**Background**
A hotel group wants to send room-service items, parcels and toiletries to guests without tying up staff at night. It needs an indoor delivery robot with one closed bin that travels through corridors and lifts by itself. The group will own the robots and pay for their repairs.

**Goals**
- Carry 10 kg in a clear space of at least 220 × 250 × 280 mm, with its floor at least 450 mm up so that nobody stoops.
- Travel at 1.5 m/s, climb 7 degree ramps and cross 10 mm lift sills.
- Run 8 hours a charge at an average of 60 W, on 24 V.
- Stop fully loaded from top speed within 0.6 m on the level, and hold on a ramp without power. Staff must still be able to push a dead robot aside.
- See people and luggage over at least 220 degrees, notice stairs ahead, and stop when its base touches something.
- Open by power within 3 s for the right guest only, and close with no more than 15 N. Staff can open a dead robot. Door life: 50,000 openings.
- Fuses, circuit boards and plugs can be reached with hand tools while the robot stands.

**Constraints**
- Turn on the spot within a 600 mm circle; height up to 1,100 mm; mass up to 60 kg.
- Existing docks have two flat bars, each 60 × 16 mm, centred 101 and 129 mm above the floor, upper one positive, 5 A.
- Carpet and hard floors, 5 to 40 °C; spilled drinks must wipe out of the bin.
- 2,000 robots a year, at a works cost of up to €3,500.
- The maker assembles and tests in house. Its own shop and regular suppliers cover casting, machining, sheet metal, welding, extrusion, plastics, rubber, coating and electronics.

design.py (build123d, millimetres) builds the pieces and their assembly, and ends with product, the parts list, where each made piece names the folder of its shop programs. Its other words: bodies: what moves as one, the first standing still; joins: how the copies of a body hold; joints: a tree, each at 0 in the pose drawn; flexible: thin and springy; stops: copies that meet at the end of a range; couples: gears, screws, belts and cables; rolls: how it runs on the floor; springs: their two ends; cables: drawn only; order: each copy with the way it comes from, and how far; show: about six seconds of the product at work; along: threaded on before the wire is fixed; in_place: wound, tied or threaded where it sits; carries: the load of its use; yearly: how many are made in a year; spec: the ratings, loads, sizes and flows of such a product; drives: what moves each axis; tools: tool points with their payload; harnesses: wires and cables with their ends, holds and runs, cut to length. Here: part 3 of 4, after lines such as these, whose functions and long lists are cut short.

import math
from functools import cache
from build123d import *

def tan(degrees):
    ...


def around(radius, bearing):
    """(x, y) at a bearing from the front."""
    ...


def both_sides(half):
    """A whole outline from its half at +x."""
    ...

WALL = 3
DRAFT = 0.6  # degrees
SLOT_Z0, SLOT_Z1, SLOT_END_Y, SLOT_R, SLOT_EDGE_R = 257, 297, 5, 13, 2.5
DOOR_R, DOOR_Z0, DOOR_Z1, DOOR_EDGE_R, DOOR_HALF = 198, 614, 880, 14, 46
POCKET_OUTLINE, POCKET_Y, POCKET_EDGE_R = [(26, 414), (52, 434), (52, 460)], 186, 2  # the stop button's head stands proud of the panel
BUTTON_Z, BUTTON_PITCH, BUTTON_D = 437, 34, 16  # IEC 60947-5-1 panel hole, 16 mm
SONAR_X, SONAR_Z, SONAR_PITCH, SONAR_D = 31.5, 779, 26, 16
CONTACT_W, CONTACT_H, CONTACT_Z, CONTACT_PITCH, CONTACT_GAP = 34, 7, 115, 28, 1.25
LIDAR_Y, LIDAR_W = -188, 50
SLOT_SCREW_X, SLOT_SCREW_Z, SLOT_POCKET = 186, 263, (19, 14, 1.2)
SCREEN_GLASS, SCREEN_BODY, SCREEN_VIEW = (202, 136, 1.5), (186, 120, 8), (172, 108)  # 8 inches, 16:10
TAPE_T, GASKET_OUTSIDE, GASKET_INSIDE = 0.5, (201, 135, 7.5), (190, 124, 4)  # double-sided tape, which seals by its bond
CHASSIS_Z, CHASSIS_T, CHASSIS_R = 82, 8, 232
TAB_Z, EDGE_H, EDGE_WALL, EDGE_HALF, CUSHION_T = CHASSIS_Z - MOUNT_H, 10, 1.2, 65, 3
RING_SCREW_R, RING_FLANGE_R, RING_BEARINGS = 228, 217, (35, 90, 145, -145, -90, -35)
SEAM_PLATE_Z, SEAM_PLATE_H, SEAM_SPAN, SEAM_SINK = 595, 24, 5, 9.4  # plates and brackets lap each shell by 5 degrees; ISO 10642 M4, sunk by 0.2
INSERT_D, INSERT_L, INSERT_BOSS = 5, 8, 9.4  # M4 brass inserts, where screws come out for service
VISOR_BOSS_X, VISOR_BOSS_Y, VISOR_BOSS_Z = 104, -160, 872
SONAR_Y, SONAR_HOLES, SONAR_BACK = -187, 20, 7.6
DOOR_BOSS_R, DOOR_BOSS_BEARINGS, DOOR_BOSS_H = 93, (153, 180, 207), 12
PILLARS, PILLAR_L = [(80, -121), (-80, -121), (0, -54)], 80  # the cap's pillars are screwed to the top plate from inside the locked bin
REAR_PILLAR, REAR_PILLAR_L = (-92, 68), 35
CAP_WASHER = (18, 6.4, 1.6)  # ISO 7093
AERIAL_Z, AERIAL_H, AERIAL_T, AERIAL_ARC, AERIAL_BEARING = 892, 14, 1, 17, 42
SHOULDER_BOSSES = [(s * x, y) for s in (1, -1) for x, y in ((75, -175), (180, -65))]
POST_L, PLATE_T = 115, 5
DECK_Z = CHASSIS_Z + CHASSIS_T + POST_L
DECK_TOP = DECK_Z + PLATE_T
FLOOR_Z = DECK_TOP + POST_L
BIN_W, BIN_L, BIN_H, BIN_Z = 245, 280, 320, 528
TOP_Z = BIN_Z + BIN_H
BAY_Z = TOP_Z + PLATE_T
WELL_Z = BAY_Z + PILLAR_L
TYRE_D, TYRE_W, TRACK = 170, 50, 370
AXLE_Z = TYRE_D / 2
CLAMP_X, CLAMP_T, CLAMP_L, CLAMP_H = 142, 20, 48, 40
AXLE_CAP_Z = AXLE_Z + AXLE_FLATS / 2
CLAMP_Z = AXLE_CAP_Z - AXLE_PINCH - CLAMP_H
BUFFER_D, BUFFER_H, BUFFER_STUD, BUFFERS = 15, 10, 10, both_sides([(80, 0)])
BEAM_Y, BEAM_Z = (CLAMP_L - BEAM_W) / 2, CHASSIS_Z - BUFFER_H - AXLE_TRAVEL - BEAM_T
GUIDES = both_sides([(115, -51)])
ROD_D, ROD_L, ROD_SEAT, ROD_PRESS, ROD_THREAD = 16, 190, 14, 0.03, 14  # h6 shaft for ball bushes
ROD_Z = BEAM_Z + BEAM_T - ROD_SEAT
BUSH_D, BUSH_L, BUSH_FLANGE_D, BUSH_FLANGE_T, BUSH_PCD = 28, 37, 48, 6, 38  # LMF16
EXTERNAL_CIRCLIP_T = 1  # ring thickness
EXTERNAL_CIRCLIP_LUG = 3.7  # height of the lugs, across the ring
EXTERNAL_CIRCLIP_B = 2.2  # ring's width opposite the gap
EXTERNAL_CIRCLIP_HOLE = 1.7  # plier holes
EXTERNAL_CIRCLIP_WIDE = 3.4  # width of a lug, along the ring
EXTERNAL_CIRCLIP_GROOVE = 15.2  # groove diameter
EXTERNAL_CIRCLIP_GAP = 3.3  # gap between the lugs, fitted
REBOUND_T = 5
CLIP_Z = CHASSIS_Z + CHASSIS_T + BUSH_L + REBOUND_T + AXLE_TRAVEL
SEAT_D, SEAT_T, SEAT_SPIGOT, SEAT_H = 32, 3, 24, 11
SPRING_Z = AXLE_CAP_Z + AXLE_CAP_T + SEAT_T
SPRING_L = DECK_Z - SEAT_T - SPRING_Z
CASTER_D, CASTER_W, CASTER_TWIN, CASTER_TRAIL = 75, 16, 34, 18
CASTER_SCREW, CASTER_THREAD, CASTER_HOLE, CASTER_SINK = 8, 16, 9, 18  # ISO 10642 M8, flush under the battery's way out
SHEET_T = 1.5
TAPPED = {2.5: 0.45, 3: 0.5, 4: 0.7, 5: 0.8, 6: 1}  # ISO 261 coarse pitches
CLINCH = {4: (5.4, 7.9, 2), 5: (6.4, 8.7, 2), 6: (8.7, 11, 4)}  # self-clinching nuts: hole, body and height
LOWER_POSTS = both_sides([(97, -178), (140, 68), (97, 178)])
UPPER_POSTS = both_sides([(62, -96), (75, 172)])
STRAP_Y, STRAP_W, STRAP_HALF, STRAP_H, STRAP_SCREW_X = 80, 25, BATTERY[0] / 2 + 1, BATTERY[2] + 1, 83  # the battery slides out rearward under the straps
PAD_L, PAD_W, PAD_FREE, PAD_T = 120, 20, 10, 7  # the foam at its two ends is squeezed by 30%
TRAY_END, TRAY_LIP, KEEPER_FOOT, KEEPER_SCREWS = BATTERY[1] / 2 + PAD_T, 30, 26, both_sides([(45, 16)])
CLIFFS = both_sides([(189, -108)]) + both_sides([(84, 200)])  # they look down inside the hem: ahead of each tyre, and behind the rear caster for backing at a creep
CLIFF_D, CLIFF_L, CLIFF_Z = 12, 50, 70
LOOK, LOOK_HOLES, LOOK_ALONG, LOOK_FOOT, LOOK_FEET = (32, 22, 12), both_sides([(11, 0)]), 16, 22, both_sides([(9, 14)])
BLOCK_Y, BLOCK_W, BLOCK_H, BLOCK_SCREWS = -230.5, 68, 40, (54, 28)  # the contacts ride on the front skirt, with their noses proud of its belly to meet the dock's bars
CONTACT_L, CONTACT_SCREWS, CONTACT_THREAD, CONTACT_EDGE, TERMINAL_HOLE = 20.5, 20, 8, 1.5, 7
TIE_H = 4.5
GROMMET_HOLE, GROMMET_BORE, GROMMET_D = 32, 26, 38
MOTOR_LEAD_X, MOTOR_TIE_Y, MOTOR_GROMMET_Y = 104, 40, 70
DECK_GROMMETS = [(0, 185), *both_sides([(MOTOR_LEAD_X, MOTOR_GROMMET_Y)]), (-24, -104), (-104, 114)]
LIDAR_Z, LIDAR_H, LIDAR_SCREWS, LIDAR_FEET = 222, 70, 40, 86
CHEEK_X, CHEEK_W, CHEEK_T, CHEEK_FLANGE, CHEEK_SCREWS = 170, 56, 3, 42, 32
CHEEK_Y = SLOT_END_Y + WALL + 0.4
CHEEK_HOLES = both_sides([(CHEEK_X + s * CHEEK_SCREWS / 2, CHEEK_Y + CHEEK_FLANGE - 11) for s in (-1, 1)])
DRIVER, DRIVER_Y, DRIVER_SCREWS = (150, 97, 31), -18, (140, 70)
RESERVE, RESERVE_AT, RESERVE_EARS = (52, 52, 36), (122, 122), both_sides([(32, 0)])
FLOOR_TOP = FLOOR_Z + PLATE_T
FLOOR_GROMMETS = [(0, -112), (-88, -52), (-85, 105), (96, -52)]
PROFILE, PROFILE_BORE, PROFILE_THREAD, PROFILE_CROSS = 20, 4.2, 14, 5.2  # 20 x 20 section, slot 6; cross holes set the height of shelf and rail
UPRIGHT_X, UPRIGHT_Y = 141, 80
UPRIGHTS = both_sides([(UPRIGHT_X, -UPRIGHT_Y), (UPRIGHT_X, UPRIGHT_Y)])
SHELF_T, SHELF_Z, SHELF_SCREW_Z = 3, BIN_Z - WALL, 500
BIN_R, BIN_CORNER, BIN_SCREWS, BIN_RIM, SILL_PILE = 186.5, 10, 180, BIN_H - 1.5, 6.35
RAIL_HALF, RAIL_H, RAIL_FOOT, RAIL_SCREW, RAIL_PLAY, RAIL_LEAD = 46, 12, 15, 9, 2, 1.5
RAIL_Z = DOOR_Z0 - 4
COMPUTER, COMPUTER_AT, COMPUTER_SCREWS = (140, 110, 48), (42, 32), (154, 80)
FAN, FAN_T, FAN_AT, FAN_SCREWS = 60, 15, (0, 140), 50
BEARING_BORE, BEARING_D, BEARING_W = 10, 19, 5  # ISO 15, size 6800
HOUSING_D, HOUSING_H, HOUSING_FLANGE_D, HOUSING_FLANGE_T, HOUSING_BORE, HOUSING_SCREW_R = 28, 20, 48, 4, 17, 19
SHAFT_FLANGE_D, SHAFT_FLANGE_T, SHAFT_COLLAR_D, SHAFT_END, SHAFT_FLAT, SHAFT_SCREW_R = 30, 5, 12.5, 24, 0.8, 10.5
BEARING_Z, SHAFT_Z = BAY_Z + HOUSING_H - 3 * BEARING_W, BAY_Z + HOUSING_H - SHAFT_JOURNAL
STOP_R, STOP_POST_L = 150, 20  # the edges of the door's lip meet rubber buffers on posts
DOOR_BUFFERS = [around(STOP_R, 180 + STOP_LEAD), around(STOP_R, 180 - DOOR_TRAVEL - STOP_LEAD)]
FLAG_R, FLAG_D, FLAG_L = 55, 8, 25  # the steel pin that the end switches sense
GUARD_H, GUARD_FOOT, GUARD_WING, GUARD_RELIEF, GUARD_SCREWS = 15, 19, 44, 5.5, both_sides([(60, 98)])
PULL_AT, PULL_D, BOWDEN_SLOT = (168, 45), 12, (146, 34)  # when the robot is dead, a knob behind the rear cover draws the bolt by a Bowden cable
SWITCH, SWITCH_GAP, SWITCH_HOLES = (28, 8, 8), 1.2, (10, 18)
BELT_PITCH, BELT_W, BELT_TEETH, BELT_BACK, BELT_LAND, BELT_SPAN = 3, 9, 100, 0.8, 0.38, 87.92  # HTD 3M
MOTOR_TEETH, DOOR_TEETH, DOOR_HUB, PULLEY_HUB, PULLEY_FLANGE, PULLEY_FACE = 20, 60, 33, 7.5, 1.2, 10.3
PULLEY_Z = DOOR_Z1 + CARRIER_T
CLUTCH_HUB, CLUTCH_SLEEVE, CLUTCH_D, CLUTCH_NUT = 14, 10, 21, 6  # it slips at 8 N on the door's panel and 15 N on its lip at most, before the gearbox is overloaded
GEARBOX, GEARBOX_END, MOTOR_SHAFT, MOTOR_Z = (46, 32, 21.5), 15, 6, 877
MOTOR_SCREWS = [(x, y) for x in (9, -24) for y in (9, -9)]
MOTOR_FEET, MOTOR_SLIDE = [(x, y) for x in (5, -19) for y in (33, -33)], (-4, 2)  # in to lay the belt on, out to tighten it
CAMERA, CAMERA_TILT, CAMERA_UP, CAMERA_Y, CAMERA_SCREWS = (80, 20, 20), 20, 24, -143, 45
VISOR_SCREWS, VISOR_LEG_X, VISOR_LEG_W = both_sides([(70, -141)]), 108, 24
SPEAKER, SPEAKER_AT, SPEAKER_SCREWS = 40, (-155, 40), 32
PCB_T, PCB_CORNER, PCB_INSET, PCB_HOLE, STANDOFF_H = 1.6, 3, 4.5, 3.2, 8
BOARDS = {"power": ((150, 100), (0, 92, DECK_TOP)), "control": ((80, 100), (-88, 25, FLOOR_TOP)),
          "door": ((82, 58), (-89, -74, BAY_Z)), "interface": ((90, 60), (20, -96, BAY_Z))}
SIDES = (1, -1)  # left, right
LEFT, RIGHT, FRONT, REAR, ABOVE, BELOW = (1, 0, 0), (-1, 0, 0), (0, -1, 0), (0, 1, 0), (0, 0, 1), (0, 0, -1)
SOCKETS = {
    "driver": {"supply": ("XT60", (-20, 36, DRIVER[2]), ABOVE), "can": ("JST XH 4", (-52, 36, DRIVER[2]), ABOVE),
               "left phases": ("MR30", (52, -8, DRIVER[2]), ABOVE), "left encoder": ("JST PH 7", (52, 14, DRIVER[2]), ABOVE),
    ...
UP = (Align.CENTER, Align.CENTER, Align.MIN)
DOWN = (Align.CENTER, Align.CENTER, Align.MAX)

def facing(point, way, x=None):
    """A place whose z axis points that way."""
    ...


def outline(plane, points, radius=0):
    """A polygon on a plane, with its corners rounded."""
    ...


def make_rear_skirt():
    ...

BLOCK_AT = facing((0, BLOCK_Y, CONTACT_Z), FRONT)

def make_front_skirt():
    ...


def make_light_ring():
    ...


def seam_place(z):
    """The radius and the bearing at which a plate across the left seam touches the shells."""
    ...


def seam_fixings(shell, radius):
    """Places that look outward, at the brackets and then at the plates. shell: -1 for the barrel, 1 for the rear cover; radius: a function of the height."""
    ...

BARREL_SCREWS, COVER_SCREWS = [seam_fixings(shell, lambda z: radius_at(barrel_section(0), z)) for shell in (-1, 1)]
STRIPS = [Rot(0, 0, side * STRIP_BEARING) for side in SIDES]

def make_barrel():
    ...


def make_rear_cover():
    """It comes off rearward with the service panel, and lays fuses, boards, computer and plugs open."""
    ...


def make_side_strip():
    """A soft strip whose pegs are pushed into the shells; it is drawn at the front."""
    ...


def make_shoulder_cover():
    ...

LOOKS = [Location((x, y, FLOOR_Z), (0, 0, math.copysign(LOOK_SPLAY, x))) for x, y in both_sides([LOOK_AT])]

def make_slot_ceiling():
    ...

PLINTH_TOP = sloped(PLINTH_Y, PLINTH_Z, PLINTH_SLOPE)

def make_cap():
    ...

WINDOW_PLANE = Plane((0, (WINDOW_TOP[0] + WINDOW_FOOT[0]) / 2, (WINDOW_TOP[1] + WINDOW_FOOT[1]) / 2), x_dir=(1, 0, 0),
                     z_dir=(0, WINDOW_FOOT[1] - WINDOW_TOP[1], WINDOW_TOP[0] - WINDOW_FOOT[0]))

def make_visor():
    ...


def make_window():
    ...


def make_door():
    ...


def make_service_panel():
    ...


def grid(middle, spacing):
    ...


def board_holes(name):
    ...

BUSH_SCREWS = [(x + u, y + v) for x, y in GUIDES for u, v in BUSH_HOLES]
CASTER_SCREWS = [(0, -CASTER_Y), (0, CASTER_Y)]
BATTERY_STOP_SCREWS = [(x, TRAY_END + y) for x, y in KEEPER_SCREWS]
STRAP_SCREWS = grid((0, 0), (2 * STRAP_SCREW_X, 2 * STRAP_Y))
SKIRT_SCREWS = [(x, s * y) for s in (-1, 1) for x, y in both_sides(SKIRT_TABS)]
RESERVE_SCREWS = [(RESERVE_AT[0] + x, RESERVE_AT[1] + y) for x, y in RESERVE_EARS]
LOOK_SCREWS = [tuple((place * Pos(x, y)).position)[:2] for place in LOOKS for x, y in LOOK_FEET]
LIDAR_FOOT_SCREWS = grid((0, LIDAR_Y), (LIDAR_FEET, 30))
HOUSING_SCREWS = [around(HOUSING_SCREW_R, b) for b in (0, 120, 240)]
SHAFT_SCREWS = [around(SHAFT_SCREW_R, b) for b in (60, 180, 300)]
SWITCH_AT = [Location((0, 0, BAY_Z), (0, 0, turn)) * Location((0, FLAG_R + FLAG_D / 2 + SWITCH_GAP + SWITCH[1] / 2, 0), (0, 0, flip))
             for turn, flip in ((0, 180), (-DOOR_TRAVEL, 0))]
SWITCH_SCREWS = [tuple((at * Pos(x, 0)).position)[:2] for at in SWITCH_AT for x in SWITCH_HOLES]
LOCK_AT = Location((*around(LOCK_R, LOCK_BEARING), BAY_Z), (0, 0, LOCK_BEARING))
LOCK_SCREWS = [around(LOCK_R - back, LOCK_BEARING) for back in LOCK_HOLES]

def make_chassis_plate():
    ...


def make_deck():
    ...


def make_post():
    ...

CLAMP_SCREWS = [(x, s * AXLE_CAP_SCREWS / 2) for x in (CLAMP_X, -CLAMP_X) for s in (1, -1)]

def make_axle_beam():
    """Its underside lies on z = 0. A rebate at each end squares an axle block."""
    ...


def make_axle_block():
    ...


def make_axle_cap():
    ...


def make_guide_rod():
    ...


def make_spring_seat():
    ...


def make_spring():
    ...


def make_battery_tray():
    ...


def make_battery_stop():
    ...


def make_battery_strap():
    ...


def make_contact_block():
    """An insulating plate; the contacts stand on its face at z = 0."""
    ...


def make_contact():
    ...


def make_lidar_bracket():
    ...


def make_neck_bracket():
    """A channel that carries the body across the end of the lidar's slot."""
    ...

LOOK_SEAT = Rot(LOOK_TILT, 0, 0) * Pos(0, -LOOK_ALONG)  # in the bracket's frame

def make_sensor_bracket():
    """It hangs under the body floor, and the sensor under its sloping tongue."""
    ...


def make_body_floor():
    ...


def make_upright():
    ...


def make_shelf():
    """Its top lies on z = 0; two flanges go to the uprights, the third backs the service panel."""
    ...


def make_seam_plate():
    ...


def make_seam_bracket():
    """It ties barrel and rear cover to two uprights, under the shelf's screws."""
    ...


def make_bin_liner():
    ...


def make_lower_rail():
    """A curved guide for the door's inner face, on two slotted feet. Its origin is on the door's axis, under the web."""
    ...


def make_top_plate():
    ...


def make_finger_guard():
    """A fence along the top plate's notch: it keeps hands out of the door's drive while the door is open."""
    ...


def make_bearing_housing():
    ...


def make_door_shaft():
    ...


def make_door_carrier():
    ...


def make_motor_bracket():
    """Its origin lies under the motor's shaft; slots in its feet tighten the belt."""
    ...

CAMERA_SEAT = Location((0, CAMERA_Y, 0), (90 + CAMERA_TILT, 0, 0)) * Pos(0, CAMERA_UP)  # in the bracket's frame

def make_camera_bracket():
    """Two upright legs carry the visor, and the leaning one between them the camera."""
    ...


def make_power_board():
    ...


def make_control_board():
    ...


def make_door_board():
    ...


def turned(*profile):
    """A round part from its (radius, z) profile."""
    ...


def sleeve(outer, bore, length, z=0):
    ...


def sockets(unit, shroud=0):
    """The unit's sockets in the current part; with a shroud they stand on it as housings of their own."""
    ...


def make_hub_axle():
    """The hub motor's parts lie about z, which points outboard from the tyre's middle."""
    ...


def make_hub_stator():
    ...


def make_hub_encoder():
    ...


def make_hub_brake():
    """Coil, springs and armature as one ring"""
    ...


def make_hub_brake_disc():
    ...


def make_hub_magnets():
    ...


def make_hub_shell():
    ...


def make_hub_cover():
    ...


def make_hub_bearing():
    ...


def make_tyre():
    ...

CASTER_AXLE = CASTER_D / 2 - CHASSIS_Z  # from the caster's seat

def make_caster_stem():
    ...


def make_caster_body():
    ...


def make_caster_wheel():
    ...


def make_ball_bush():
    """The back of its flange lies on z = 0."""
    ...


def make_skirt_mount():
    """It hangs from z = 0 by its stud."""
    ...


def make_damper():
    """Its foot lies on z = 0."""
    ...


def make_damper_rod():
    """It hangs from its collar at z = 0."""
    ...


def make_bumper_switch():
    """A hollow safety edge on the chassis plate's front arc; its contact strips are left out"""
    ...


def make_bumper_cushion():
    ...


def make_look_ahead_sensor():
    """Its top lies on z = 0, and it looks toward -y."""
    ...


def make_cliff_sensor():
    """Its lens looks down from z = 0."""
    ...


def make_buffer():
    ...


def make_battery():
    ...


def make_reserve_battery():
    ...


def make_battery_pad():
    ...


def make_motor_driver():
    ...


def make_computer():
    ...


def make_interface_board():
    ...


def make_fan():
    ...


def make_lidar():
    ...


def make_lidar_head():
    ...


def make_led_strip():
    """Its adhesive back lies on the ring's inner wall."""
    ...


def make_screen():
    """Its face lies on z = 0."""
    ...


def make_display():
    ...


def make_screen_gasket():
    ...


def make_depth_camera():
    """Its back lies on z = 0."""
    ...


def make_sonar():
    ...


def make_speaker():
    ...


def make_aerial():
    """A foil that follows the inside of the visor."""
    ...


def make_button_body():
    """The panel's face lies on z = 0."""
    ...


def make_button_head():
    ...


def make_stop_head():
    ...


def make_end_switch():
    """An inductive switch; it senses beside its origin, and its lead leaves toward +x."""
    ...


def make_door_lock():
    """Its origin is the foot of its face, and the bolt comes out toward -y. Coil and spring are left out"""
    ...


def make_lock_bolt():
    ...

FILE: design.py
def make_lock_pull():
    """The end of the lock's Bowden cable: its collar lies on z = 0, and its knob, drawn in one with it, hangs down"""
    r = PULL_D / 2
    return turned((0, 13), (3, 13), (3, 3), (r + 2, 3), (r + 2, 0), (r, 0), (r, -10), (2, -10), (2, -20), (r - 1, -23), (r - 1, -28), (0, -28))


def make_door_motor():
    """Its mounting face lies on z = 0, and its shaft on the z axis."""
    with BuildPart() as motor:
        with Locations((GEARBOX_END - GEARBOX[0] / 2, 0)):
            Box(*GEARBOX, align=DOWN)
        fillet(motor.edges().filter_by(Axis.Z), 3)
        with Locations(facing((GEARBOX_END - GEARBOX[0], 0, -GEARBOX[2] / 2), RIGHT)):
            add(turned((0, 0), (12.2, 0), (12.2, 31), (10, 31), (10, 33), (12.2, 33), (12.2, 46), (0, 46)))  # motor and encoder
        Hole(MOTOR_SHAFT / 2 + 0.05)
        with Locations(*MOTOR_SCREWS):
            Cylinder(3 / 2, 6, align=DOWN, mode=Mode.SUBTRACT)
        sockets("door motor", shroud=1)
    return motor.part


def make_door_motor_shaft():
    with BuildPart() as shaft:
        add(sleeve(MOTOR_SHAFT, 0, GEARBOX[2] + 20, -GEARBOX[2]))
        with Locations((0, 0.5 - MOTOR_SHAFT, 5)):
            Box(MOTOR_SHAFT, MOTOR_SHAFT, 15, align=UP, mode=Mode.SUBTRACT)
    return shaft.part


def pitch_r(teeth):
    return teeth * BELT_PITCH / (2 * math.pi)


BELT_LEAN = math.asin((pitch_r(DOOR_TEETH) - pitch_r(MOTOR_TEETH)) / BELT_SPAN)


PULLEY_TOP = PULLEY_HUB + 2 * PULLEY_FLANGE + PULLEY_FACE


def pulley_rim(teeth):
    """Teeth and flanges, above the hub."""
    tip = pitch_r(teeth) - BELT_LAND
    with BuildPart() as rim:
        with Locations((0, 0, PULLEY_HUB), (0, 0, PULLEY_TOP - PULLEY_FLANGE)):
            Cylinder(tip + 2.3, PULLEY_FLANGE, align=UP)
        with BuildSketch(Plane.XY.offset(PULLEY_HUB + PULLEY_FLANGE)):
            Circle(tip)
            with PolarLocations(tip, teeth):
                SlotOverall(2.56, 2, mode=Mode.SUBTRACT)
        extrude(amount=PULLEY_FACE)
    return rim.part


def make_door_pulley():
    """The hub's end lies on z = 0, and the set screw's hole looks to -y."""
    with BuildPart() as pulley:
        Cylinder(DOOR_HUB / 2, PULLEY_HUB, align=UP)
        add(pulley_rim(DOOR_TEETH))
        Hole(BEARING_BORE / 2)
        with Locations(facing((0, 0, PULLEY_HUB / 2), FRONT)):
            Cylinder(5 / 2, DOOR_HUB, align=UP, mode=Mode.SUBTRACT)
    return pulley.part


def make_motor_pulley():
    with BuildPart() as pulley:
        add(pulley_rim(MOTOR_TEETH))
        Hole(CLUTCH_SLEEVE / 2)
    return pulley.part


def make_slip_clutch():
    """The motor pulley's hub: its nut and disc springs, drawn as one, pinch the pulley between linings"""
    bore, hub, neck, rim, top = MOTOR_SHAFT / 2, CLUTCH_HUB / 2, CLUTCH_SLEEVE / 2, CLUTCH_D / 2, PULLEY_TOP + CLUTCH_NUT
    with BuildPart() as clutch:
        add(turned((bore, 0), (hub, 0), (hub, PULLEY_HUB - 1.5), (rim, PULLEY_HUB - 1.5), (rim, PULLEY_HUB), (neck, PULLEY_HUB),
                   (neck, PULLEY_TOP), (rim, PULLEY_TOP), (rim, PULLEY_TOP + 1.5), (hub, PULLEY_TOP + 3), (hub, top), (bore, top)))
        with Locations(facing((0, 0, PULLEY_HUB / 2), FRONT)):
            Cylinder(3 / 2, CLUTCH_HUB, align=UP, mode=Mode.SUBTRACT)
    return clutch.part


def belt_point(s, out):
    """The point s along the belt from the far side of the door's pulley, and so far outside the pitch line."""
    length, large, small = BELT_TEETH * BELT_PITCH, pitch_r(DOOR_TEETH), pitch_r(MOTOR_TEETH)
    s = (s + length / 2) % length - length / 2
    side, s, wrap, run = math.copysign(1, s), abs(s), math.pi / 2 + BELT_LEAN, BELT_SPAN * math.cos(BELT_LEAN)
    if s > large * wrap + run:
        turn = wrap + (s - large * wrap - run) / small
        return (small + out) * math.cos(turn) - BELT_SPAN, side * (small + out) * math.sin(turn)
    turn, along = min(s / large, wrap), max(s - large * wrap, 0)
    return (large + out) * math.cos(turn) - along * math.sin(turn), side * ((large + out) * math.sin(turn) + along * math.cos(turn))


def make_belt():
    leave = pitch_r(DOOR_TEETH) * (math.pi / 2 + BELT_LEAN)
    meet = leave + BELT_SPAN * math.cos(BELT_LEAN)
    tooth = [(-0.95, 0), (-0.45, 1.1), (0.45, 1.1), (0.95, 0)]
    with BuildPart() as belt:
        with BuildSketch():
            with BuildLine():
                large = ThreePointArc(*[belt_point(s, BELT_BACK) for s in (-leave, 0, leave)])
                small = ThreePointArc(*[belt_point(s, BELT_BACK) for s in (meet, BELT_TEETH * BELT_PITCH / 2, -meet)])
                Line(large @ 1, small @ 0)
                Line(small @ 1, large @ 0)
            make_face()
            Polygon(*[belt_point(k * BELT_PITCH + s, -BELT_LAND - depth) for k in range(BELT_TEETH) for s, depth in tooth], align=None, mode=Mode.SUBTRACT)
        extrude(amount=BELT_W / 2, both=True)
    return belt.part


def make_sill_seal():
    """A pile strip, which the door lays over by 30%."""
    z0, z1 = DOOR_Z0 + 2, DOOR_Z0 + 11
    wall = [(BIN_R + WALL + (z - SHELF_Z) * tan(DRAFT), z) for z in (z0, z1)]
    with BuildPart() as seal:
        revolve(outline(Plane.XZ.rotated((0, 0, 52)), [*wall, *[(r + SILL_PILE, z) for r, z in reversed(wall)]]), revolution_arc=76)
    return seal.part


def make_grommet():
    bore, hole, rim, panel = GROMMET_BORE / 2, GROMMET_HOLE / 2, GROMMET_D / 2, PLATE_T
    return turned((bore, -1), (bore + 1, -2), (hole, -2), (hole + 1.2, 0), (hole, 0), (hole, panel), (rim, panel), (rim, panel + 2), (bore + 1, panel + 2), (bore, panel + 1))


def make_tie_mount():
    """The cable lies along x."""
    with BuildPart() as mount:
        Box(19, 19, 1.5, align=UP)
        Box(9, 7, TIE_H, align=UP)
        with Locations((0, 0, 1.5)):
            Box(4.5, 7, 1.7, align=UP, mode=Mode.SUBTRACT)
    return mount.part


# ---- Standard parts
def screw(d, length, head, socket, point=0):
    """head: its profile from the bearing face up."""
    top = head[-1][1]
    tip = (0.1 * d, -length) if point else (0.38 * d, -length)
    with BuildPart() as part:
        add(turned((0, -length), tip, (d / 2, -length + (point or 0.12 * d)), (d / 2, head[0][1]), *head, (0, top)))
        with BuildSketch(Plane.XY.offset(top)):
            if socket:
                RegularPolygon(socket / 2, 6, major_radius=False)
            else:
                Rectangle(0.9 * d, 0.2 * d)
                Rectangle(0.2 * d, 0.9 * d)
        extrude(amount=-0.35 * d, mode=Mode.SUBTRACT)
    return part.part


@cache
def button_screw(d, length):
    r, h, key = {4: (3.8, 2.2, 2.5), 5: (4.75, 2.75, 3), 6: (5.25, 3.3, 4)}[d]
    return screw(d, length, [(r, 0), (r, 0.15 * h), (0.9 * r, 0.4 * h), (0.48 * r, h)], key)


@cache
def cap_screw(d, length):
    r, key = {4: (3.5, 3), 6: (5, 5)}[d]
    return screw(d, length, [(r, 0), (r, d)], key)


@cache
def pan_screw(length):
    return screw(3, length, [(2.8, 0), (2.8, 1.1), (1.6, 2.4)], 0)


@cache
def tapping_screw(d, length):
    return screw(d, length, [(0.95 * d, 0), (0.95 * d, 0.48 * d), (0.62 * d, 0.83 * d)], 0, point=0.8 * d)


@cache
def countersunk_screw(d, length):
    return screw(d, length, [(d / 2 + 0.01, 0.01 - 0.62 * d), (1.12 * d, 0)], {3: 2, 4: 2.5, 8: 5}[d])


def set_screw(d, length):
    with BuildPart() as part:
        Cylinder(d / 2, length, align=DOWN)
        with BuildSketch():
            RegularPolygon(d / 4, 6, major_radius=False)
        extrude(amount=-length / 2, mode=Mode.SUBTRACT)
    return part.part


@cache
def hexagon(flats, height, bore, collar=0):
    with BuildPart() as nut:
        with BuildSketch():
            RegularPolygon(flats / 2, 6, major_radius=False)
        extrude(amount=height)
        if collar:
            Cylinder(0.46 * flats, height + collar, align=UP)
        Hole(bore / 2)
    return nut.part


@cache
def standoff(d, length, stud):
    """Male to female; the shoulder lies on z = 0 and the stud points down."""
    with BuildPart() as part:
        with BuildSketch():
            RegularPolygon({3: 5.5, 4: 7}[d] / 2, 6, major_radius=False)
        extrude(amount=length)
        Cylinder(d / 2, stud, align=DOWN)
        with Locations((0, 0, length)):
            Cylinder(d / 2, 2 * d, align=DOWN, mode=Mode.SUBTRACT)
    return part.part


def make_external_circlip_ring():
    inner = EXTERNAL_CIRCLIP_GROOVE / 2  # it sits on the groove's floor
    across = EXTERNAL_CIRCLIP_GAP / 2 + EXTERNAL_CIRCLIP_WIDE / 2  # from the middle to a plier hole
    with BuildPart() as ring:
        with BuildSketch() as flat:
            with Locations((0, 0.2 * EXTERNAL_CIRCLIP_B)):
                Circle(inner + 0.8 * EXTERNAL_CIRCLIP_B)  # off centre: the ring thins towards its lugs
            with Locations((-across, -0.6 * inner), (across, -0.6 * inner)):
                Rectangle(EXTERNAL_CIRCLIP_WIDE, inner + EXTERNAL_CIRCLIP_LUG, align=(Align.CENTER, Align.MAX))
            Circle(inner + EXTERNAL_CIRCLIP_LUG, mode=Mode.INTERSECT)
            Circle(inner, mode=Mode.SUBTRACT)
            Rectangle(EXTERNAL_CIRCLIP_GAP, inner + 2 * EXTERNAL_CIRCLIP_LUG, align=(Align.CENTER, Align.MAX), mode=Mode.SUBTRACT)
            fillet(flat.vertices(), 0.15 * EXTERNAL_CIRCLIP_B)
            down = math.sqrt((inner + EXTERNAL_CIRCLIP_LUG - EXTERNAL_CIRCLIP_HOLE) ** 2 - across**2)
            with Locations((-across, -down), (across, -down)):
                Circle(EXTERNAL_CIRCLIP_HOLE / 2, mode=Mode.SUBTRACT)  # for the pliers
        extrude(amount=EXTERNAL_CIRCLIP_T)
    return ring.part


def make_clinch_nut(d):
    shank, body, height = CLINCH[d]
    return turned((d / 2, -0.9), (shank / 2, -0.9), (shank / 2, 0), (body / 2, 0), (body / 2, height), (d / 2, height))


# ---- Places
def at(points, z, way=ABOVE):
    return [facing((x, y, z), way) for x, y in points]


def board_place(name):
    x, y, z = BOARDS[name][1]
    return Location((x, y, z + STANDOFF_H), (0, 0, 180 if name == "power" else 0))  # the fuses face the rear cover


CHASSIS_TOP = CHASSIS_Z + CHASSIS_T
HUBS = [facing((s * TRACK / 2, 0, AXLE_Z), (s, 0, 0)) for s in SIDES]
BUSHES = at(GUIDES, CHASSIS_TOP) + at(GUIDES, DECK_TOP + BUSH_FLANGE_T, BELOW)
CASTERS = [Location((x, y, CHASSIS_Z), (0, 0, 180)) for x, y in CASTER_SCREWS]
SEATS = at(both_sides([(CLAMP_X, 0)]), SPRING_Z - SEAT_T) + at(both_sides([(CLAMP_X, 0)]), DECK_Z, BELOW)
BATTERY_AT = Location((0, 0, CHASSIS_TOP + SHEET_T))
CONTACTS = [facing((0, BLOCK_Y, CONTACT_Z + s * CONTACT_PITCH / 2), FRONT) for s in (1, -1)]
TERMINALS = [p * facing((0, 0, -STANDOFF_H), BELOW) for p in CONTACTS]
DRIVER_AT, LIDAR_AT = Location((0, DRIVER_Y, DECK_TOP)), Location((0, LIDAR_Y, LIDAR_Z))
COMPUTER_PLACE = Location((*COMPUTER_AT, FLOOR_TOP))
SHELF_BOLTS = [facing((x + math.copysign(PROFILE / 2, x), y, SHELF_SCREW_Z), (math.copysign(1, x), 0, 0)) for x, y in UPRIGHTS]
RAIL_BOLTS = [facing((UPRIGHT_X - PROFILE / 2, s * UPRIGHT_Y, RAIL_Z - RAIL_SCREW), RIGHT) for s in SIDES]
SEAM_NUTS = [p * Rot(180, 0, 0) for shell in (-1, 1) for p in seam_fixings(shell, lambda z: seam_place(z)[0] * math.cos(math.radians(SEAM_SPAN / 2)) - SHEET_T)]
EDGES = [Location((0, 0, CHASSIS_Z), (0, 0, turn)) for turn in (0, 180)]
LOOK_SENSORS = [p * LOOK_SEAT * Pos(0, 0, -SHEET_T) for p in LOOKS]
RESERVE_PLACE = Location((*RESERVE_AT, DECK_TOP))
BUTTONS = [facing((x, POCKET_Y, BUTTON_Z), REAR) for x in (0, BUTTON_PITCH, -BUTTON_PITCH)]  # stop, power, release
MOTOR_AT = Location((-BELT_SPAN, 0, MOTOR_Z))
CAMERA_AT = Location((0, 0, BAY_Z)) * CAMERA_SEAT
SONARS = [facing((s * SONAR_X, SONAR_Y, SONAR_Z), FRONT) for s in SIDES]
AERIALS = [Location((0, 0, AERIAL_Z), (0, 0, s * AERIAL_BEARING)) for s in SIDES]
SHOULDER_Z = SLOT_Z0 - WALL - 14
CASTER_WHEELS = [p * facing((s * CASTER_TWIN / 2, CASTER_TRAIL, CASTER_AXLE), (s, 0, 0)) for p in CASTERS for s in SIDES]

TIES = {  # each tie mount: what it is stuck to, and its place, with x along the cable
    **{f"dock {k}": ("Deck-1", facing((20, y, DECK_Z), BELOW, FRONT)) for k, y in enumerate((130, 20, -90))},
    "lidar": ("Motor driver-1", facing((18, DRIVER_Y - 36, DECK_TOP + DRIVER[2]), ABOVE, FRONT)),
    **{f"motor {s}": ("Deck-1", facing((s * MOTOR_LEAD_X, MOTOR_TIE_Y, DECK_Z), BELOW, REAR)) for s in SIDES},
    **{f"trunk {k}": ("Upright-4", facing((-UPRIGHT_X - PROFILE / 2, -UPRIGHT_Y, z), RIGHT, ABOVE)) for k, z in enumerate((435, 560, 685, 810))},
    "buttons": ("Upright-3", facing((PROFILE / 2 - UPRIGHT_X, UPRIGHT_Y, 400), LEFT, ABOVE)),
    **{name: ("Bin liner-1", facing((x, -BIN_L / 2 - WALL - (z - SHELF_Z) * tan(DRAFT), z), (0, -1, -tan(DRAFT)), (0, -tan(DRAFT), 1)))
       for name, x, z in (("camera 1", 84, 550), ("camera 2", 84, 670), ("camera 3", 84, 790), ("sonars", -55, 820))},
    "camera 0": ("Body floor-1", facing((72, -115, FLOOR_TOP), ABOVE, FRONT)),
    "head": ("Body floor-1", facing((-90, -104, FLOOR_TOP), ABOVE, RIGHT)),
    **{name: ("Body floor-1", facing((x, y, FLOOR_Z), BELOW, way))
       for name, x, y, way in (("computer supply", 62, -2, (2, -3, 0)), ("link", -10, 30, (-1, -1, 0)), ("look", -16, -74, REAR))},
    "switches": ("Top plate-1", facing((-30, -42, BAY_Z), ABOVE, (1, 1, 0))),
    "speaker": ("Top plate-1", facing((-165, -32, BAY_Z), ABOVE, (1, -1, 0))),
    "lock 1": ("Top plate-1", facing((36, -42, BAY_Z), ABOVE, LEFT)),
    "lock 2": ("Top plate-1", facing((90, 50, BAY_Z), ABOVE, REAR)),
    **{name: ("Deck-1", facing((x, y, DECK_Z), BELOW, way))
       for name, x, y, way in (("front 1", -62, -150, FRONT), ("front 2", 20, -205, LEFT), ("front 3", 135, -135, (2, 1, 0)), ("front 4", -150, -135, (-2, 1, 0)),
                               ("rear 1", -70, 146, REAR), ("rear 2", 20, 219, LEFT), ("rear 3", -150, 135, (-2, -1, 0)))},
}

if __name__ == "__main__":
    post, seat, insert = make_post(), make_spring_seat(), sleeve(INSERT_D, 4, INSERT_L, -INSERT_L)
    assembly = Compound(children=[
        Location((0, 0, CHASSIS_Z)) * make_chassis_plate(),  # Chassis plate-1
        *[p * make_caster_stem() for p in CASTERS],  # Caster stem
        *[p * make_caster_body() for p in CASTERS],  # Caster body
        *[p * make_caster_wheel() for p in CASTER_WHEELS],  # Caster wheel
        *[p * countersunk_screw(CASTER_SCREW, 20) for p in at(CASTER_SCREWS, CHASSIS_TOP)],  # Caster screw
        *[p * make_buffer() for p in at(BUFFERS, CHASSIS_Z, BELOW)],  # Bump stop
        *[p * make_skirt_mount() for p in at(SKIRT_SCREWS, CHASSIS_Z)],  # Skirt mount
        *[p * make_bumper_switch() for p in EDGES],  # Bumper switch
        *[p * make_cliff_sensor() for p in at(CLIFFS, CLIFF_Z)],  # Cliff sensor
        *[p * hexagon(17, 4, CLIFF_D) for p in at(CLIFFS, CHASSIS_TOP) + at(CLIFFS, CHASSIS_Z, BELOW)],  # Cliff sensor nut
        Location((0, 0, BEAM_Z)) * make_axle_beam(),  # Axle beam-1
        *[p * make_guide_rod() for p in at(GUIDES, ROD_Z)],  # Guide rod
        *[p * button_screw(6, 16) for p in at(GUIDES, BEAM_Z, BELOW)],  # Rod screw
        *[p * make_ball_bush() for p in BUSHES],  # Ball bush
        *[p * cap_screw(4, 12) for z in (CHASSIS_TOP, DECK_TOP) for p in at(BUSH_SCREWS, z + BUSH_FLANGE_T)],  # Bush screw
        *[p * sleeve(BUSH_D, ROD_D + 0.5, REBOUND_T) for p in at(GUIDES, CHASSIS_TOP + BUSH_L)],  # Rebound washer
        *[p * make_external_circlip_ring() for p in at(GUIDES, CLIP_Z)],  # Circlip
        *[Location((s * CLAMP_X, 0, CLAMP_Z), (0, 0, 90)) * make_axle_block() for s in SIDES],  # Axle block
        *[p * make_hub_axle() for p in HUBS],  # Hub axle
        *[p * make_hub_stator() for p in HUBS],  # Hub stator
        *[p * make_hub_encoder() for p in HUBS],  # Hub encoder
        *[p * make_hub_brake() for p in HUBS],  # Hub brake
        *[p * make_hub_brake_disc() for p in HUBS],  # Hub brake disc
        *[p * make_hub_magnets() for p in HUBS],  # Hub magnets
        *[p * make_hub_shell() for p in HUBS],  # Hub shell
        *[p * make_hub_cover() for p in HUBS],  # Hub cover
        *[p * Pos(0, 0, z) * make_hub_bearing() for p in HUBS for z in (-23, 12)],  # Hub bearing
        *[p * make_tyre() for p in HUBS],  # Tyre
        *[Location((s * CLAMP_X, 0, AXLE_CAP_Z), (0, 0, 90)) * make_axle_cap() for s in SIDES],  # Axle cap
        *[p * cap_screw(6, 65) for p in at(CLAMP_SCREWS, BEAM_Z, BELOW)],  # Axle cap screw
        *[p * seat for p in SEATS],  # Spring seat
        *[Location((s * CLAMP_X, 0, SPRING_Z)) * make_damper() for s in SIDES],  # Damper
        *[Location((s * CLAMP_X, 0, SPRING_Z + SPRING_L)) * make_damper_rod() for s in SIDES],  # Damper rod
        *[Location((s * CLAMP_X, 0, DECK_TOP)) * hexagon(7, 3.2, 4, 1.8) for s in SIDES],  # Damper nut
        *[Location((s * CLAMP_X, 0, SPRING_Z)) * make_spring() for s in SIDES],  # Spring
        Location((0, 0, CHASSIS_TOP)) * make_battery_tray(),  # Battery tray-1
        BATTERY_AT * make_battery(),  # Battery-1
        *[facing((0, s * TRAY_END, CHASSIS_TOP + TRAY_LIP - 2 - PAD_W / 2), (0, s, 0)) * make_battery_pad() for s in SIDES],  # Battery pad
        Location((0, TRAY_END, CHASSIS_TOP)) * make_battery_stop(),  # Battery stop-1
        *[p * button_screw(5, 8) for p in at(BATTERY_STOP_SCREWS, CHASSIS_TOP + SHEET_T)],  # Battery stop screw
        *[BATTERY_AT * Pos(0, s * STRAP_Y) * make_battery_strap() for s in SIDES],  # Battery strap
        *[p * button_screw(5, 8) for p in at(STRAP_SCREWS, CHASSIS_TOP + 2 * SHEET_T)],  # Strap screw
        BLOCK_AT * make_contact_block(),  # Contact block-1
        *[p * make_contact() for p in CONTACTS],  # Contact
        *[p * facing((s * CONTACT_SCREWS / 2, 0, -WALL), BELOW) * pan_screw(10) for p in CONTACTS for s in SIDES],  # Contact screw
        *[p * Pos(0, 0, -STANDOFF_H) * standoff(3, STANDOFF_H, 5) for p in TERMINALS],  # Terminal post
        *[p * pan_screw(5) for p in TERMINALS],  # Terminal screw
        *[BLOCK_AT * p * tapping_screw(4.2, 13) for p in at(grid((0, 0), BLOCK_SCREWS), -WALL, BELOW)],  # Block screw
        Location((0, 0, DECK_Z)) * make_deck(),  # Deck-1
        Location((0, 0, DECK_Z)) * make_bumper_cushion(),  # Bumper cushion-1
        *[p * post for p in at(LOWER_POSTS, CHASSIS_TOP) + at(UPPER_POSTS, DECK_TOP)],  # Post
        *[p * button_screw(6, 16) for p in at(LOWER_POSTS, CHASSIS_Z, BELOW)],  # Chassis screw
        *[p * button_screw(6, 12) for p in at(LOWER_POSTS, DECK_TOP) + at(UPPER_POSTS, DECK_Z, BELOW)],  # Deck screw
        *[Location((s * CHEEK_X, CHEEK_Y, DECK_TOP)) * make_neck_bracket() for s in SIDES],  # Neck bracket
        *[p * make_clinch_nut(6) for p in at(CHEEK_HOLES, DECK_TOP + CHEEK_T) + at(CHEEK_HOLES, FLOOR_Z - CHEEK_T, BELOW)],  # Neck nut
        *[facing((s * SLOT_SCREW_X, CHEEK_Y + CHEEK_T, SLOT_SCREW_Z), REAR) * make_clinch_nut(4) for s in SIDES],  # Cover nut
        *[p * button_screw(6, 12) for p in at(CHEEK_HOLES, DECK_Z, BELOW) + at(CHEEK_HOLES, FLOOR_TOP)],  # Neck screw
        *[p * make_grommet() for p in at(DECK_GROMMETS, DECK_Z) + at(FLOOR_GROMMETS, FLOOR_Z)],  # Grommet
        DRIVER_AT * make_motor_driver(),  # Motor driver-1
        *[p * button_screw(4, 8) for p in at(grid((0, DRIVER_Y), DRIVER_SCREWS), DECK_TOP + 3)],  # Driver screw
        RESERVE_PLACE * make_reserve_battery(),  # Reserve battery-1
        *[p * button_screw(4, 8) for p in at(RESERVE_SCREWS, DECK_TOP + 3)],  # Reserve screw
        *[p * standoff(3, STANDOFF_H, 5) for name in BOARDS for p in at(board_holes(name), BOARDS[name][1][2])],  # Board standoff
        *[p * pan_screw(6) for name in BOARDS for p in at(board_holes(name), BOARDS[name][1][2] + STANDOFF_H + PCB_T)],  # Board screw
        board_place("power") * make_power_board(),  # Power board-1
        board_place("control") * make_control_board(),  # Control board-1
        board_place("door") * make_door_board(),  # Door board-1
        board_place("interface") * make_interface_board(),  # Interface board-1
        Location((0, LIDAR_Y, DECK_TOP)) * make_lidar_bracket(),  # Lidar bracket-1
        LIDAR_AT * make_lidar(),  # Lidar-1
        LIDAR_AT * make_lidar_head(),  # Lidar head-1
        *[p * pan_screw(6) for p in at(grid((0, LIDAR_Y), (LIDAR_SCREWS, LIDAR_SCREWS)), LIDAR_Z - SHEET_T, BELOW)],  # Lidar screw
        *[p * button_screw(4, 6) for p in at(LIDAR_FOOT_SCREWS, DECK_TOP + SHEET_T)],  # Lidar bracket screw
        Location() * make_light_ring(),  # Light ring-1
        Location() * make_led_strip(),  # LED strip-1
        *[p * tapping_screw(4.2, 16) for p in at([around(RING_SCREW_R, b) for b in RING_BEARINGS], DECK_Z, BELOW)],  # Ring screw
        Location() * make_shoulder_cover(),  # Shoulder cover-1
        *[p * insert for p in at(SHOULDER_BOSSES, SHOULDER_Z, BELOW)],  # Shoulder insert
        *[p * standoff(4, SHOULDER_Z - DECK_TOP, 6) for p in at(SHOULDER_BOSSES, SHOULDER_Z, BELOW)],  # Shoulder standoff
        *[p * button_screw(4, 10) for p in at(SHOULDER_BOSSES, DECK_Z, BELOW)],  # Shoulder screw
        *[facing((s * SLOT_SCREW_X, SLOT_END_Y + SLOT_POCKET[2], SLOT_SCREW_Z), FRONT) * button_screw(4, 10) for s in SIDES],  # Slot screw
        Location((0, 0, FLOOR_Z)) * make_body_floor(),  # Body floor-1
        *[p * button_screw(6, 16) for p in at(UPPER_POSTS, FLOOR_TOP)],  # Floor screw
        *[p * make_sensor_bracket() for p in LOOKS],  # Sensor bracket
        *[p * button_screw(4, 6) for p in at(LOOK_SCREWS, FLOOR_Z - SHEET_T, BELOW)],  # Sensor bracket screw
        *[p * make_look_ahead_sensor() for p in LOOK_SENSORS],  # Look-ahead sensor
        *[p * LOOK_SEAT * Pos(x, y) * pan_screw(6) for p in LOOKS for x, y in LOOK_HOLES],  # Sensor screw
        Location() * make_slot_ceiling(),  # Slot ceiling-1
        *[p * tapping_screw(4.2, 16) for p in at(SHOULDER_BOSSES, FLOOR_TOP)],  # Ceiling screw
        *[p * make_upright() for p in at(UPRIGHTS, FLOOR_TOP)],  # Upright
        *[p * button_screw(5, 16) for p in at(UPRIGHTS, FLOOR_Z, BELOW) + at(UPRIGHTS, BAY_Z)],  # Upright screw
        COMPUTER_PLACE * make_computer(),  # Computer-1
        *[p * button_screw(4, 8) for p in at(grid(COMPUTER_AT, COMPUTER_SCREWS), FLOOR_TOP + 3)],  # Computer screw
        Location((*FAN_AT, FLOOR_TOP)) * make_fan(),  # Fan-1
        *[p * button_screw(4, 20) for p in at(grid(FAN_AT, (FAN_SCREWS, FAN_SCREWS)), FLOOR_TOP + FAN_T)],  # Fan screw
        Location((0, 0, SHELF_Z)) * make_shelf(),  # Shelf-1
        *[Location((0, 0, SHELF_SCREW_Z), (0, turn, 0)) * make_seam_bracket() for turn in (0, 180)],  # Seam bracket
        *[Location((0, 0, SEAM_PLATE_Z), (0, turn, 0)) * make_seam_plate() for turn in (0, 180)],  # Seam plate
        *[p * make_clinch_nut(4) for p in SEAM_NUTS],  # Seam nut
        *[p * Pos(0, 0, SHEET_T) * button_screw(5, 30) for p in SHELF_BOLTS],  # Shelf screw
        *[p * facing((0, 0, -PROFILE - SHELF_T), BELOW) * make_clinch_nut(5) for p in SHELF_BOLTS],  # Shelf nut
        *[p * make_clinch_nut(4) for p in at(grid((0, 0), (BIN_SCREWS, BIN_SCREWS)), SHELF_Z - SHELF_T, BELOW)],  # Bin nut
        Location() * make_service_panel(),  # Service panel-1
        BUTTONS[0] * make_button_body(),  # Stop button-1
        BUTTONS[0] * make_stop_head(),  # Stop button head-1
        BUTTONS[1] * make_button_body(),  # Power button-1
        BUTTONS[1] * make_button_head(),  # Power button head-1
        BUTTONS[2] * make_button_body(),  # Release button-1
        BUTTONS[2] * make_button_head(),  # Release button head-1
        *[p * facing((0, 0, -WALL), BELOW, REAR) * hexagon(19, 3, BUTTON_D) for p in BUTTONS],  # Button nut
        Location((0, 0, RAIL_Z)) * make_lower_rail(),  # Lower rail-1
        *[p * button_screw(5, 30) for p in RAIL_BOLTS],  # Rail screw
        *[p * facing((0, 0, -PROFILE - WALL), BELOW) * hexagon(8, 4.7, 5, 1.5) for p in RAIL_BOLTS],  # Rail nut
        Location((*PULL_AT, RAIL_Z + WALL)) * make_lock_pull(),  # Lock pull-1
        facing((*PULL_AT, RAIL_Z), BELOW) * hexagon(17, 4, PULL_D),  # Lock pull nut-1
        Location((0, 0, BIN_Z)) * make_bin_liner(),  # Bin liner-1
        Location() * make_sill_seal(),  # Sill seal-1
        *[p * sleeve(8.6, 4.1, 1) for p in at(grid((0, 0), (BIN_SCREWS, BIN_SCREWS)), BIN_Z)],  # Sealing washer
        *[p * button_screw(4, 10) for p in at(grid((0, 0), (BIN_SCREWS, BIN_SCREWS)), BIN_Z + 1)],  # Bin screw
        Location((0, 0, TOP_Z)) * make_top_plate(),  # Top plate-1
        Location((0, 0, BAY_Z)) * make_finger_guard(),  # Finger guard-1
        *[p * button_screw(4, 6) for p in at(GUARD_SCREWS, BAY_Z + SHEET_T)],  # Guard screw
        Location((0, 0, BAY_Z)) * make_bearing_housing(),  # Bearing housing-1
        *[p * button_screw(4, 8) for p in at(HOUSING_SCREWS, BAY_Z + HOUSING_FLANGE_T)],  # Housing screw
        *[Location((0, 0, BEARING_Z + k * BEARING_W)) * sleeve(BEARING_D, 13.1, BEARING_W) for k in (0, 2)],  # Bearing outer ring
        *[Location((0, 0, BEARING_Z + k * BEARING_W)) * sleeve(12.9, BEARING_BORE, BEARING_W) for k in (0, 2)],  # Bearing inner ring
        Location((0, 0, BEARING_Z + BEARING_W)) * sleeve(12, BEARING_BORE + 0.1, BEARING_W),  # Bearing spacer-1
        Location((0, 0, SHAFT_Z)) * make_door_shaft(),  # Door shaft-1
        facing((0, 0, BEARING_Z), BELOW) * sleeve(12, 4.3, 1),  # Shaft washer-1
        facing((0, 0, BEARING_Z - 1), BELOW) * button_screw(4, 8),  # Shaft screw-1
        Location() * make_door(),  # Door-1
        Location((0, 0, DOOR_Z1)) * make_door_carrier(),  # Door carrier-1
        *[p * tapping_screw(4.2, 13) for p in at([around(DOOR_BOSS_R, b) for b in DOOR_BOSS_BEARINGS], PULLEY_Z)],  # Door screw
        *[p * countersunk_screw(3, 8) for p in at(SHAFT_SCREWS, PULLEY_Z)],  # Carrier screw
        facing((0, FLAG_R, DOOR_Z1), BELOW) * sleeve(FLAG_D, 4, FLAG_L),  # Flag pin-1
        Location((0, FLAG_R, PULLEY_Z)) * button_screw(4, 10),  # Flag screw-1
        *[p * hexagon(7, STOP_POST_L, 4) for p in at(DOOR_BUFFERS, BAY_Z)],  # Buffer post
        *[p * button_screw(4, 10) for p in at(DOOR_BUFFERS, TOP_Z, BELOW)],  # Buffer post screw
        *[p * make_buffer() for p in at(DOOR_BUFFERS, BAY_Z + STOP_POST_L)],  # Door buffer
        *[p * make_end_switch() for p in SWITCH_AT],  # End switch
        *[p * pan_screw(12) for p in at(SWITCH_SCREWS, BAY_Z + SWITCH[2])],  # Switch screw
        LOCK_AT * make_door_lock(),  # Door lock-1
        LOCK_AT * make_lock_bolt(),  # Lock bolt-1
        *[p * pan_screw(8) for p in at(LOCK_SCREWS, TOP_Z, BELOW)],  # Lock screw
        Location((-BELT_SPAN, 0, BAY_Z)) * make_motor_bracket(),  # Motor bracket-1
        *[Pos(-BELT_SPAN, 0) * p * button_screw(4, 6) for p in at(MOTOR_FEET, BAY_Z + SHEET_T)],  # Motor bracket screw
        MOTOR_AT * make_door_motor(),  # Door motor-1
        MOTOR_AT * make_door_motor_shaft(),  # Door motor shaft-1
        *[MOTOR_AT * p * pan_screw(6) for p in at(MOTOR_SCREWS, SHEET_T)],  # Motor screw
        Location((-BELT_SPAN, 0, PULLEY_Z)) * make_motor_pulley(),  # Motor pulley-1
        Location((-BELT_SPAN, 0, PULLEY_Z)) * make_slip_clutch(),  # Slip clutch-1
        facing((-BELT_SPAN, 0.5 - MOTOR_SHAFT / 2 - 4, PULLEY_Z + PULLEY_HUB / 2), FRONT) * set_screw(3, 4),  # Motor set screw-1
        Location((0, 0, PULLEY_Z)) * make_door_pulley(),  # Door pulley-1
        facing((0, SHAFT_FLAT - BEARING_BORE / 2 - 10, PULLEY_Z + PULLEY_HUB / 2), FRONT) * set_screw(5, 10),  # Door set screw-1
        Location((0, 0, PULLEY_Z + PULLEY_HUB + PULLEY_FLANGE + PULLEY_FACE / 2)) * make_belt(),  # Belt-1
        Location((*SPEAKER_AT, BAY_Z)) * make_speaker(),  # Speaker-1
        *[p * pan_screw(6) for p in at(grid(SPEAKER_AT, (SPEAKER_SCREWS, SPEAKER_SCREWS)), BAY_Z + 1.5)],  # Speaker screw
        Location() * make_visor(),  # Visor-1
        Location(WINDOW_PLANE) * make_window(),  # Window-1
        *[p * make_sonar() for p in SONARS],  # Sonar
        *[p * facing((0, s * SONAR_HOLES / 2, -PCB_T), BELOW) * tapping_screw(2.9, 9.5) for p in SONARS for s in SIDES],  # Sonar screw
        Location((0, 0, BAY_Z)) * make_camera_bracket(),  # Camera bracket-1
        CAMERA_AT * make_depth_camera(),  # Depth camera-1
        *[CAMERA_AT * facing((s * CAMERA_SCREWS / 2, 0, -SHEET_T), BELOW) * pan_screw(6) for s in SIDES],  # Camera screw
        *[facing((s * VISOR_BOSS_X, VISOR_BOSS_Y + SHEET_T, VISOR_BOSS_Z), REAR) * tapping_screw(4.2, 13) for s in SIDES],  # Visor screw
        *[p * button_screw(4, 6) for p in at(VISOR_SCREWS, BAY_Z + SHEET_T)],  # Camera bracket screw
        Location() * make_barrel(),  # Barrel-1
        *[p * Pos(0, 0, -0.2) * countersunk_screw(4, 10) for p in BARREL_SCREWS],  # Barrel screw
        Location() * make_rear_cover(),  # Rear cover-1
        *[p * Pos(0, 0, -0.2) * countersunk_screw(4, 10) for p in COVER_SCREWS],  # Cover screw
        *[p * make_side_strip() for p in STRIPS],  # Side strip
        Location() * make_front_skirt(),  # Front skirt-1
        Location() * make_rear_skirt(),  # Rear skirt-1
        *[p * button_screw(4, 8) for p in at(SKIRT_SCREWS, TAB_Z - WALL, BELOW)],  # Skirt screw
        Location() * make_cap(),  # Cap-1
        Location(PLINTH_TOP) * Pos(0, 0, -SCREEN_GLASS[2] - TAPE_T) * make_screen_gasket(),  # Screen gasket-1
        Location(PLINTH_TOP) * make_screen(),  # Screen-1
        Location(PLINTH_TOP) * make_display(),  # Display-1
        *[p * make_aerial() for p in AERIALS],  # Aerial
        *[p * hexagon(10, PILLAR_L, 6) for p in at(PILLARS, BAY_Z)],  # Pillar
        *[p * button_screw(6, 12) for p in at(PILLARS, TOP_Z, BELOW)],  # Pillar screw
        facing((*REAR_PILLAR, BAY_Z + REAR_PILLAR_L), BELOW) * insert,  # Cap insert-1
        facing((*REAR_PILLAR, BAY_Z + REAR_PILLAR_L), BELOW) * standoff(4, REAR_PILLAR_L, 6),  # Rear pillar-1
        facing((*REAR_PILLAR, TOP_Z), BELOW) * button_screw(4, 10),  # Rear pillar screw-1
        *[p * sleeve(*CAP_WASHER) for p in at(PILLARS, WELL_Z + WALL)],  # Cap washer
        *[p * button_screw(6, 16) for p in at(PILLARS, WELL_Z + WALL + CAP_WASHER[2])],  # Cap screw
        *[p * make_tie_mount() for _, p in TIES.values()],  # Tie mount
    ])


# ---- The product
def copies(name, *numbers):
    return [f"{name}-{n}" for n in numbers or (1,)]


def first(name, count):
    return copies(name, *range(1, count + 1))


def put(what, way=ABOVE, travel=30):
    return {"put": [what] if isinstance(what, str) else what, "from": [round(v, 4) for v in way], "travel": travel}


def reach_in(what, *moves):
    """Straight moves, from the place outward."""
    return {"put": what, "path": [list(move) for move in moves]}


def made(material, finish, *names):
    return {name: {"folder": name.lower().replace(" ", "_"), "material": material, "finish": finish} for name in names}


def standard(size, *names):
    return {name: {"bought": size} for name in names}


def bought(name, material, finish, grams, *threads):
    return {"bought": name, "material": material, "finish": finish, "grams": grams, **({"threads": list(threads)} if threads else {})}


def thread(male, d, z0, z1, x=0, y=0, pitch=None):
    return {"male": male, "d": d, "pitch": pitch or TAPPED[d], "from": [x, y, z0], "to": [x, y, z1]}


def bought_standoff(d, length, stud, grams):
    return bought(f"hexagon standoff M{d} x {length}, male-female, brass", "brass", "brass", grams,
                  thread(True, d, 0, -stud), thread(False, d, length, length - 2 * d))


def set_screw_hole(d, hub, bore):
    return {"male": False, "d": d, "pitch": TAPPED[d], "from": [0, -hub / 2, PULLEY_HUB / 2], "to": [0, -bore / 2, PULLEY_HUB / 2]}


def slide(name, point, axis, travel):
    return {"name": name, "type": "slide", "on": "frame", "moves": name, "at": list(point), "axis": list(axis), "range": travel}


def hinge(name, on, point, axis, **more):
    return {"name": name, "type": "hinge", "on": on, "moves": name, "at": list(point), "axis": list(axis), **more}


HUB_MOTOR = "brushless hub servo motor 6.5 inch, 24 V 150 W, 6 N m (12 peak), 200 rpm, with 1024-line encoder, Hall sensors and spring-applied brake 6 N m"
CASTER = "twin-wheel swivel castor 75 mm, polyurethane, tapped M8, 60 kg"
LIDAR = "lidar 270 degrees, 10 m, 40 Hz, Ethernet, 24 V 3.6 W"
DOOR_MOTOR = "worm gear motor 24 V 30 rpm, 0.5 N m (1 peak), 46 x 32, shaft 6 mm, with Hall encoder"
DOOR_LOCK = "solenoid bolt lock 24 V 5 W, stroke 8, locked by its spring, with leads and a socket for a Bowden release"
DAMPER = "hydraulic damper 15 mm, stroke 36, 1 N s/mm both ways, no gas pressure, studs M4"
SLIP_PULLEY = "timing pulley HTD 3M, 20 teeth, 9 mm belt, on a friction slip clutch set to 0.45 N m within 20%, bore 6"
SCREEN = "touch screen 8 inch, USB-C, 5 V 4 W"
STOP, POWER, RELEASE = ("emergency stop button 16 mm, 40 mm head, twist release, 2 NC, 30 V 3 A, with leads",
                        "momentary push button 16 mm, metal head, 30 V 2 A, with leads", "momentary push button 16 mm, 30 V 2 A, with leads")
WHITE, BLACK, POWDER = "#f3f4f2 plastic", "#111214 plastic", "dark grey paint"
HANDS, ENDS, BUTTON_NAMES = ("left", "right"), ("front", "rear"), ("Stop", "Power", "Release")
HUB_FIXED, HUB_TURNING = ("Hub axle", "Hub stator", "Hub encoder", "Hub brake"), ("Hub shell", "Hub cover", "Hub magnets", "Hub brake disc", "Tyre")


def drive_steps(n, s):
    """A hub motor is clamped to the beam between block and cap."""
    pair = (2 * n - 1, 2 * n)
    return [put(f"Axle block-{n}"), put([f"{part}-{n}" for part in HUB_FIXED + HUB_TURNING] + copies("Hub bearing", *pair), (s, 0, 0), 60),
            put(f"Axle cap-{n}", ABOVE, 100), put(copies("Axle cap screw", *pair), BELOW, 100),
            put(f"Spring seat-{n}", ABOVE, 100), put([f"Damper-{n}", f"Damper rod-{n}"], ABOVE, 100)]


def neck_steps(n):
    """A neck bracket gets its nuts on the press, and is set on the deck."""
    return [{"group": f"neck {n}", "steps": [{"put": copies("Neck bracket", n)}, put(copies("Neck nut", 2 * n - 1, 2 * n)),
                                             put(copies("Neck nut", 2 * n + 3, 2 * n + 4), BELOW), put(f"Cover nut-{n}", REAR, 50)]}, put(f"@neck {n}")]


def seam_group(name, n, nut):
    """A seam bracket or plate gets its two nuts on the press."""
    return {"group": f"{name.lower()} {n}", "steps": [{"put": copies(name, n)}, *[put(f"Seam nut-{k}", SEAM_NUTS[k - 1].z_axis.direction, 70) for k in (nut, nut + 4)]]}

def seam_screws(name, places, *numbers):
    return [put(f"{name}-{n}", places[n - 1].z_axis.direction) for n in numbers]


def look_steps(n):
    """A sensor is screwed to its bracket, and that under the body floor."""
    pair, up = (2 * n - 1, 2 * n), LOOK_SENSORS[n - 1].z_axis.direction
    return [{"group": f"look {n}", "steps": [{"put": copies("Sensor bracket", n)}, put(f"Look-ahead sensor-{n}", -up), put(copies("Sensor screw", *pair), up)]},
            put(f"@look {n}", BELOW), put(copies("Sensor bracket screw", *pair), BELOW)]


def board_steps(name):
    k = 4 * list(BOARDS).index(name)
    numbers = range(k + 1, k + 5)
    return [put(copies("Board standoff", *numbers)), put(f"{name.capitalize()} board-1", ABOVE, 60), put(copies("Board screw", *numbers))]


def tie_steps(host):
    return [put(f"Tie mount-{n}", place.z_axis.direction, 10) for n, (on, place) in enumerate(TIES.values(), 1) if on == host]


# ---- Wiring
def listed(vector):
    return [round(v, 3) for v in vector]


def header(board, number, **more):
    return {"board": f"{board.capitalize()} board-1", "ref": f"J{number}", **more}


def end(copy, by, place, **more):
    return {"on": copy, "by": by, "at": listed(place.position), "out": listed(place.z_axis.direction), "row": listed(place.x_axis.direction), **more}


def plugged(copy, place, unit, socket, **more):
    plug, mouth, way = SOCKETS[unit][socket]
    return end(copy, plug, place * facing(mouth, way), **more)


def tied(d, *names):
    """Cable ties on these mounts, round a bundle d across."""
    return {name: {"tie": f"Tie mount-{list(TIES).index(name) + 1}", "at": listed((TIES[name][1] * Pos(0, 0, TIE_H + d / 2)).position),
                   "along": listed(TIES[name][1].x_axis.direction)} for name in names}


def wires(nets, size, amps, to="b", start="a", pin=1):
    """One wire a net, from this pin of one end on, to the pins of the other in turn."""
    def wire(k, net):
        feeds = net[0] in "+V" or net == "DOCK"
        colour = "black" if net == "GND" else "orange" if net == "+24V_STOP" else "red" if feeds else ("yellow", "green", "blue", "white", "brown", "grey", "violet")[k % 7]
        strong = feeds or net.startswith(("GND", "MOTOR", "PHASE", "FAN", "BRAKE", "RELEASE", "LOCK"))
        return [net, f"{start}.{pin + k}", f"{to}.{k + 1}", f"{size} {colour}", amps if strong else 0.02]

    return [wire(k, net) for k, net in enumerate(nets) if net]


def harness(name, after, a, b, way, conductors, holds=None, cover=None):
    """A harness without branches. conductors: its wires, or the kind and diameter of a ready-made cable."""
    run = ["a", *way, "b"]
    made_of = {"wires": conductors} if isinstance(conductors, list) else {"cables": [{"kind": conductors[0], "d": conductors[1], "from": "a", "to": "b"}]}
    return {"name": name, "after": after, "ends": {"a": a, "b": b}, "holds": holds or {}, "runs": [{"via": run, "cover": cover} if cover else run], **made_of}
